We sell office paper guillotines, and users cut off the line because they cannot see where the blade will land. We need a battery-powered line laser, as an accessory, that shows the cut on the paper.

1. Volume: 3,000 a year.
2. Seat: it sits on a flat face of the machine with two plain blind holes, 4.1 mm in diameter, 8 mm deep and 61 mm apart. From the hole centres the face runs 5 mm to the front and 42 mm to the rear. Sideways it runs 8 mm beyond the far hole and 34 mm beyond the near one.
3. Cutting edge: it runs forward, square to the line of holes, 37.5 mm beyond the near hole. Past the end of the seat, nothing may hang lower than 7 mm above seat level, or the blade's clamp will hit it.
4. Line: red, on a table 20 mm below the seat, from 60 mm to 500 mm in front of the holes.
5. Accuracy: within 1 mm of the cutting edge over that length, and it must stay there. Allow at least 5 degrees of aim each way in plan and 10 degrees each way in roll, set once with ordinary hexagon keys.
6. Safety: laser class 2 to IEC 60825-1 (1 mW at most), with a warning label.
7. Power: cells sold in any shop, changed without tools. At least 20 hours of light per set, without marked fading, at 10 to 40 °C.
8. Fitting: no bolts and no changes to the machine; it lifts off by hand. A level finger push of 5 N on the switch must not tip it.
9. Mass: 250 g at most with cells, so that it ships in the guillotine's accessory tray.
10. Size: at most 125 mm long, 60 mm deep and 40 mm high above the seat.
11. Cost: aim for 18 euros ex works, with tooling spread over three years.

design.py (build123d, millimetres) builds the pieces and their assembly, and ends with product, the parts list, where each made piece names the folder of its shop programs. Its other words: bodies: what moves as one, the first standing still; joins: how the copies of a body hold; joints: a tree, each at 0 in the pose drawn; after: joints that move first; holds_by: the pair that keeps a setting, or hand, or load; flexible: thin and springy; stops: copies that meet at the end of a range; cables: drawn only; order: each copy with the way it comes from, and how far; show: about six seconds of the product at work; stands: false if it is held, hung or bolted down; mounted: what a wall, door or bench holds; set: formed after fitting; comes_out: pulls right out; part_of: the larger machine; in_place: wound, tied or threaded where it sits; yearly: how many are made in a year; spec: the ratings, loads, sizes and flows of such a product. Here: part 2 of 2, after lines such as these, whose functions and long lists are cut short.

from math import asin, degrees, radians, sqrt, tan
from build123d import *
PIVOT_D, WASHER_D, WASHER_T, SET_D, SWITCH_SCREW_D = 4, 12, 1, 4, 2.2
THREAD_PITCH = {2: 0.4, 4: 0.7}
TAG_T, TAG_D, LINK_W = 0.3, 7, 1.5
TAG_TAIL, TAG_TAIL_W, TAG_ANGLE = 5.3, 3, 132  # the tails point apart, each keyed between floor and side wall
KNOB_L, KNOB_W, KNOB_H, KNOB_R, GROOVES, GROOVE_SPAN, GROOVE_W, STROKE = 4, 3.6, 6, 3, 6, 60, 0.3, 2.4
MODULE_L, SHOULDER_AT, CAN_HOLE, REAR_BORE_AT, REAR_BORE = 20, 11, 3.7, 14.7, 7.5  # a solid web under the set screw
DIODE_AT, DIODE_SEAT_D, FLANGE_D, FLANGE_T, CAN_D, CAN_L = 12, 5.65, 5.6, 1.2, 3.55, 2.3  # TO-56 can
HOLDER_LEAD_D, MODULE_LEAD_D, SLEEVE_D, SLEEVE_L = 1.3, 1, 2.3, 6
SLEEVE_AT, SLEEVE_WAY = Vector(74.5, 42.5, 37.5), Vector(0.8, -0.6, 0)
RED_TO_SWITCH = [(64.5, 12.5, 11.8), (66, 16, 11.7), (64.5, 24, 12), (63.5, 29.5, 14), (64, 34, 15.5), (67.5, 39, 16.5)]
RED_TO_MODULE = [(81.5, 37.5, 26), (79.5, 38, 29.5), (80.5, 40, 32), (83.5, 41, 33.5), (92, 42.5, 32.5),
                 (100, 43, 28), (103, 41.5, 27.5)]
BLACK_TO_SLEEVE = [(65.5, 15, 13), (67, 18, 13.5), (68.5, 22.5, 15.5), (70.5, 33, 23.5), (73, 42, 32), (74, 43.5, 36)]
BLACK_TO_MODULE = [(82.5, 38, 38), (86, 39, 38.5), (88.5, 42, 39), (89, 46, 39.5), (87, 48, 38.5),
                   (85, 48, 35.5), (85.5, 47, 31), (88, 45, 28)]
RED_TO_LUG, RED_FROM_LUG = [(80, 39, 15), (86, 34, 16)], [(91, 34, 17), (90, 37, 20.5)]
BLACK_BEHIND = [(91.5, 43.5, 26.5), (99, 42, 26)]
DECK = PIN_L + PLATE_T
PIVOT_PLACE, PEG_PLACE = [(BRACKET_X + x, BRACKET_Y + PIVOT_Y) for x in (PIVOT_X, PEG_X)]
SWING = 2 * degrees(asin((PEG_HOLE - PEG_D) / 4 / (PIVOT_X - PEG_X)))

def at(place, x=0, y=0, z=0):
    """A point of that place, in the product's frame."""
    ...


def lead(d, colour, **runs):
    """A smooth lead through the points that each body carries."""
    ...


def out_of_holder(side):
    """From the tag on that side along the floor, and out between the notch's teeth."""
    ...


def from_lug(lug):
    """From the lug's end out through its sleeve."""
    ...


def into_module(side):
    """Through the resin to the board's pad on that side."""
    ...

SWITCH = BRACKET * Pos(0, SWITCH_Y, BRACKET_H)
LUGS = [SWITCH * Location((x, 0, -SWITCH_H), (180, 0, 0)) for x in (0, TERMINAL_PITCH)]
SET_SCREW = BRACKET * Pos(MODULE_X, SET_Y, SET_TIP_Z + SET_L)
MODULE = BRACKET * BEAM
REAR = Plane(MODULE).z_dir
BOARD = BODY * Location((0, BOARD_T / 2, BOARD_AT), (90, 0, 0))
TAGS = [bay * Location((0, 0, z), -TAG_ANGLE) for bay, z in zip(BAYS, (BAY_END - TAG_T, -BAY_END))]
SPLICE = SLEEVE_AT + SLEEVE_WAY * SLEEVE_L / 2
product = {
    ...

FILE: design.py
    "joints": [
        # tightened to 0.8 N m
        {"name": "clamp", "type": "screw", "on": "base", "moves": "pivot screw", "at": [*PIVOT_PLACE, DECK], "axis": [0, 0, 1],
         "pitch": THREAD_PITCH[PIVOT_D], "range": [0, 7 * 360], "comes_out": True},
        {"name": "swing", "type": "hinge", "on": "base", "moves": "bracket", "at": [*PIVOT_PLACE, DECK], "axis": [0, 0, 1],
         "range": [-SWING, SWING], "after": {"clamp": 90}, "holds_by": ["Washer-1", "Bracket-1"]},
        # tightened to 0.2 N m only: the block has room for just 3 mm of thread
        {"name": "lock", "type": "screw", "on": "bracket", "moves": "set screw", "at": at(SET_SCREW), "axis": [0, 0, 1],
         "pitch": THREAD_PITCH[SET_D], "range": [0, 5 * 360], "comes_out": True},
        # a quarter turn either way levels any line; only the leads limit the roll
        {"name": "level", "type": "turn-slide", "on": "bracket", "moves": "module", "at": at(MODULE, z=DIODE_AT), "axis": REAR,
         "range": [0, MODULE_L], "comes_out": True, "after": {"lock": 180}, "holds_by": ["Set screw-1", "Module body-1"]},
        {"name": "switch", "type": "slide", "on": "bracket", "moves": "slider", "at": at(SWITCH), "axis": [1, 0, 0],
         "range": [0, STROKE], "holds_by": ["Switch-1", "Switch slider-1"]},
    ],
    "stops": [
        *[{"joint": "switch", "at": end, "between": ["Switch slider-1", "Switch-1"]} for end in (0, STROKE)],
        *[{"joint": "swing", "at": end, "between": ["Bracket-1", "Base plate-1"]} for end in (-SWING, SWING)],
        {"joint": "level.slide", "at": 0, "between": ["Module body-1", "Bracket-1"]},
    ],
    "cables": [
        lead(HOLDER_LEAD_D, "red", base=[at(TAGS[0], TAG_TAIL), *out_of_holder(-1), *RED_TO_SWITCH],
             bracket=[*RED_TO_LUG, *from_lug(LUGS[0])[::-1]]),
        lead(MODULE_LEAD_D, "red", bracket=[*from_lug(LUGS[1]), *RED_FROM_LUG, *RED_TO_MODULE], module=into_module(1)),
        lead(HOLDER_LEAD_D, "black",
             base=[at(TAGS[1], TAG_TAIL, 0, TAG_T), *out_of_holder(1), *BLACK_TO_SLEEVE, SLEEVE_AT - SLEEVE_WAY / 4, SPLICE]),
        lead(MODULE_LEAD_D, "black", base=[SPLICE, SLEEVE_AT + SLEEVE_WAY * SLEEVE_L, *BLACK_TO_MODULE],
             bracket=BLACK_BEHIND, module=into_module(-1)),
    ],
    "order": [
        {"put": ["Base plate-1"]},
        {"put": ["Locating pin-1", "Flatted pin-1"], "from": [0, 0, -1], "travel": 10},
        {"group": "holder", "steps": [
            {"put": ["Holder-1"]},
            {"put": ["Series link-1", "Solder tag-1", "Solder tag-2"], "from": [0, 0, 1], "travel": 15},  # leads soldered on before
            {"put": ["Contact spring-1", "Contact spring-2"], "from": [0, 0, 1], "travel": 15},
            {"put": ["Eyelet-1", "Spring eyelet-2"], "path": [[-12, 0, 0], [0, 0, 15]]},  # in through the spring's small end
            {"put": ["Eyelet-2", "Spring eyelet-1"], "path": [[12, 0, 0], [0, 0, 15]]}]},
        {"put": ["@holder"], "from": [0, 0, 1], "travel": 10},
        {"put": ["Holder screw-1", "Holder screw-2"], "from": [0, 0, 1], "travel": 20},
        {"group": "driver", "steps": [
            {"put": ["Driver board-1"]},
            {"put": ["Trimmer-1"], "from": -Plane(BOARD).z_dir, "travel": 5},
            {"put": ["Laser diode-1"], "from": -REAR, "travel": 5}]},
        {"group": "collimator", "steps": [{"put": ["Lens carrier-1"]}, {"put": ["Collimating lens-1"], "from": REAR, "travel": 8}]},
        {"group": "cap", "steps": [{"put": ["Front cap-1"]}, {"put": ["Line lens-1"], "from": REAR, "travel": 8}]},
        {"group": "module", "steps": [
            {"put": ["Module body-1"]},
            {"put": ["@driver"], "from": REAR, "travel": 15},
            {"put": ["Focus spring-1"], "from": -REAR, "travel": 6},
            {"put": ["@collimator"], "from": -REAR, "travel": 16},
            {"put": ["@cap"], "from": -REAR, "travel": 26},
            # once the trimmer is set to 0.9 mW at the window (class 2) and lacquered
            {"put": ["Rear closure-1"], "in_place": "poured"}]},
        {"group": "head", "steps": [
            {"put": ["Bracket-1"]},
            {"put": ["@module"], "from": REAR, "travel": 45},
            {"put": ["Set screw-1"], "from": [0, 0, 1], "travel": 8}]},
        {"put": ["@head"], "from": [0, 0, 1], "travel": 20},
        {"put": ["Washer-1"], "from": [0, 0, 1], "travel": 30},
        {"put": ["Pivot screw-1"], "from": [0, 0, 1], "travel": 40},
        # the leads are joined only now that holder and bracket are fast on the plate
        {"group": "wired switch", "steps": [
            {"put": ["Switch-1", "Switch slider-1"]},
            {"put": ["Lug sleeve-1", "Lug sleeve-2"], "from": [0, 0, -1], "travel": 10}]},
        {"put": ["@wired switch"], "from": [0, 0, 1], "travel": 15},
        {"put": ["Switch screw-1", "Switch screw-2"], "from": [0, 0, 1], "travel": 22},
        {"put": ["Splice sleeve-1"], "from": -SLEEVE_WAY, "travel": 10},  # slid along its lead, over the soldered splice
        {"put": ["Label-1"], "path": [[0, -1, 0], [0, 0, 25]]},
        {"put": ["Explanatory label-1"], "from": [0, 0, 1], "travel": 25},
        {"put": ["Cell-1"], "from": [0, 0.3, 1], "travel": 40},
        {"put": ["Cell-2"], "from": [0, -0.3, 1], "travel": 40},
    ],
    "show": [
        {"move": {"switch": STROKE}, "seconds": 0.7},
        {"light": True, "seconds": 1},
        {"move": {"lock": 180, "clamp": 90}, "seconds": 0.6},
        {"move": {"level.turn": 25}, "seconds": 0.6},
        {"move": {"level.turn": 0}, "seconds": 0.6},
        {"move": {"swing": 6}, "seconds": 0.7},
        {"move": {"swing": -6}, "seconds": 0.9},
        {"move": {"swing": 0}, "seconds": 0.6},
        {"move": {"lock": 0, "clamp": 0}, "seconds": 0.6},
    ],
    "stands": False,
    "mounted": ["Base plate-1"],  # lies on the guillotine, located by its pins and not bolted
    "part_of": "paper guillotine",
    "spec": {"volts": 3, "watts": 0.08, "size": [110, None, 38],
             "work": [{"drive": "switch", "by": "finger", "out": "switch", "travel": STROKE}]},
}
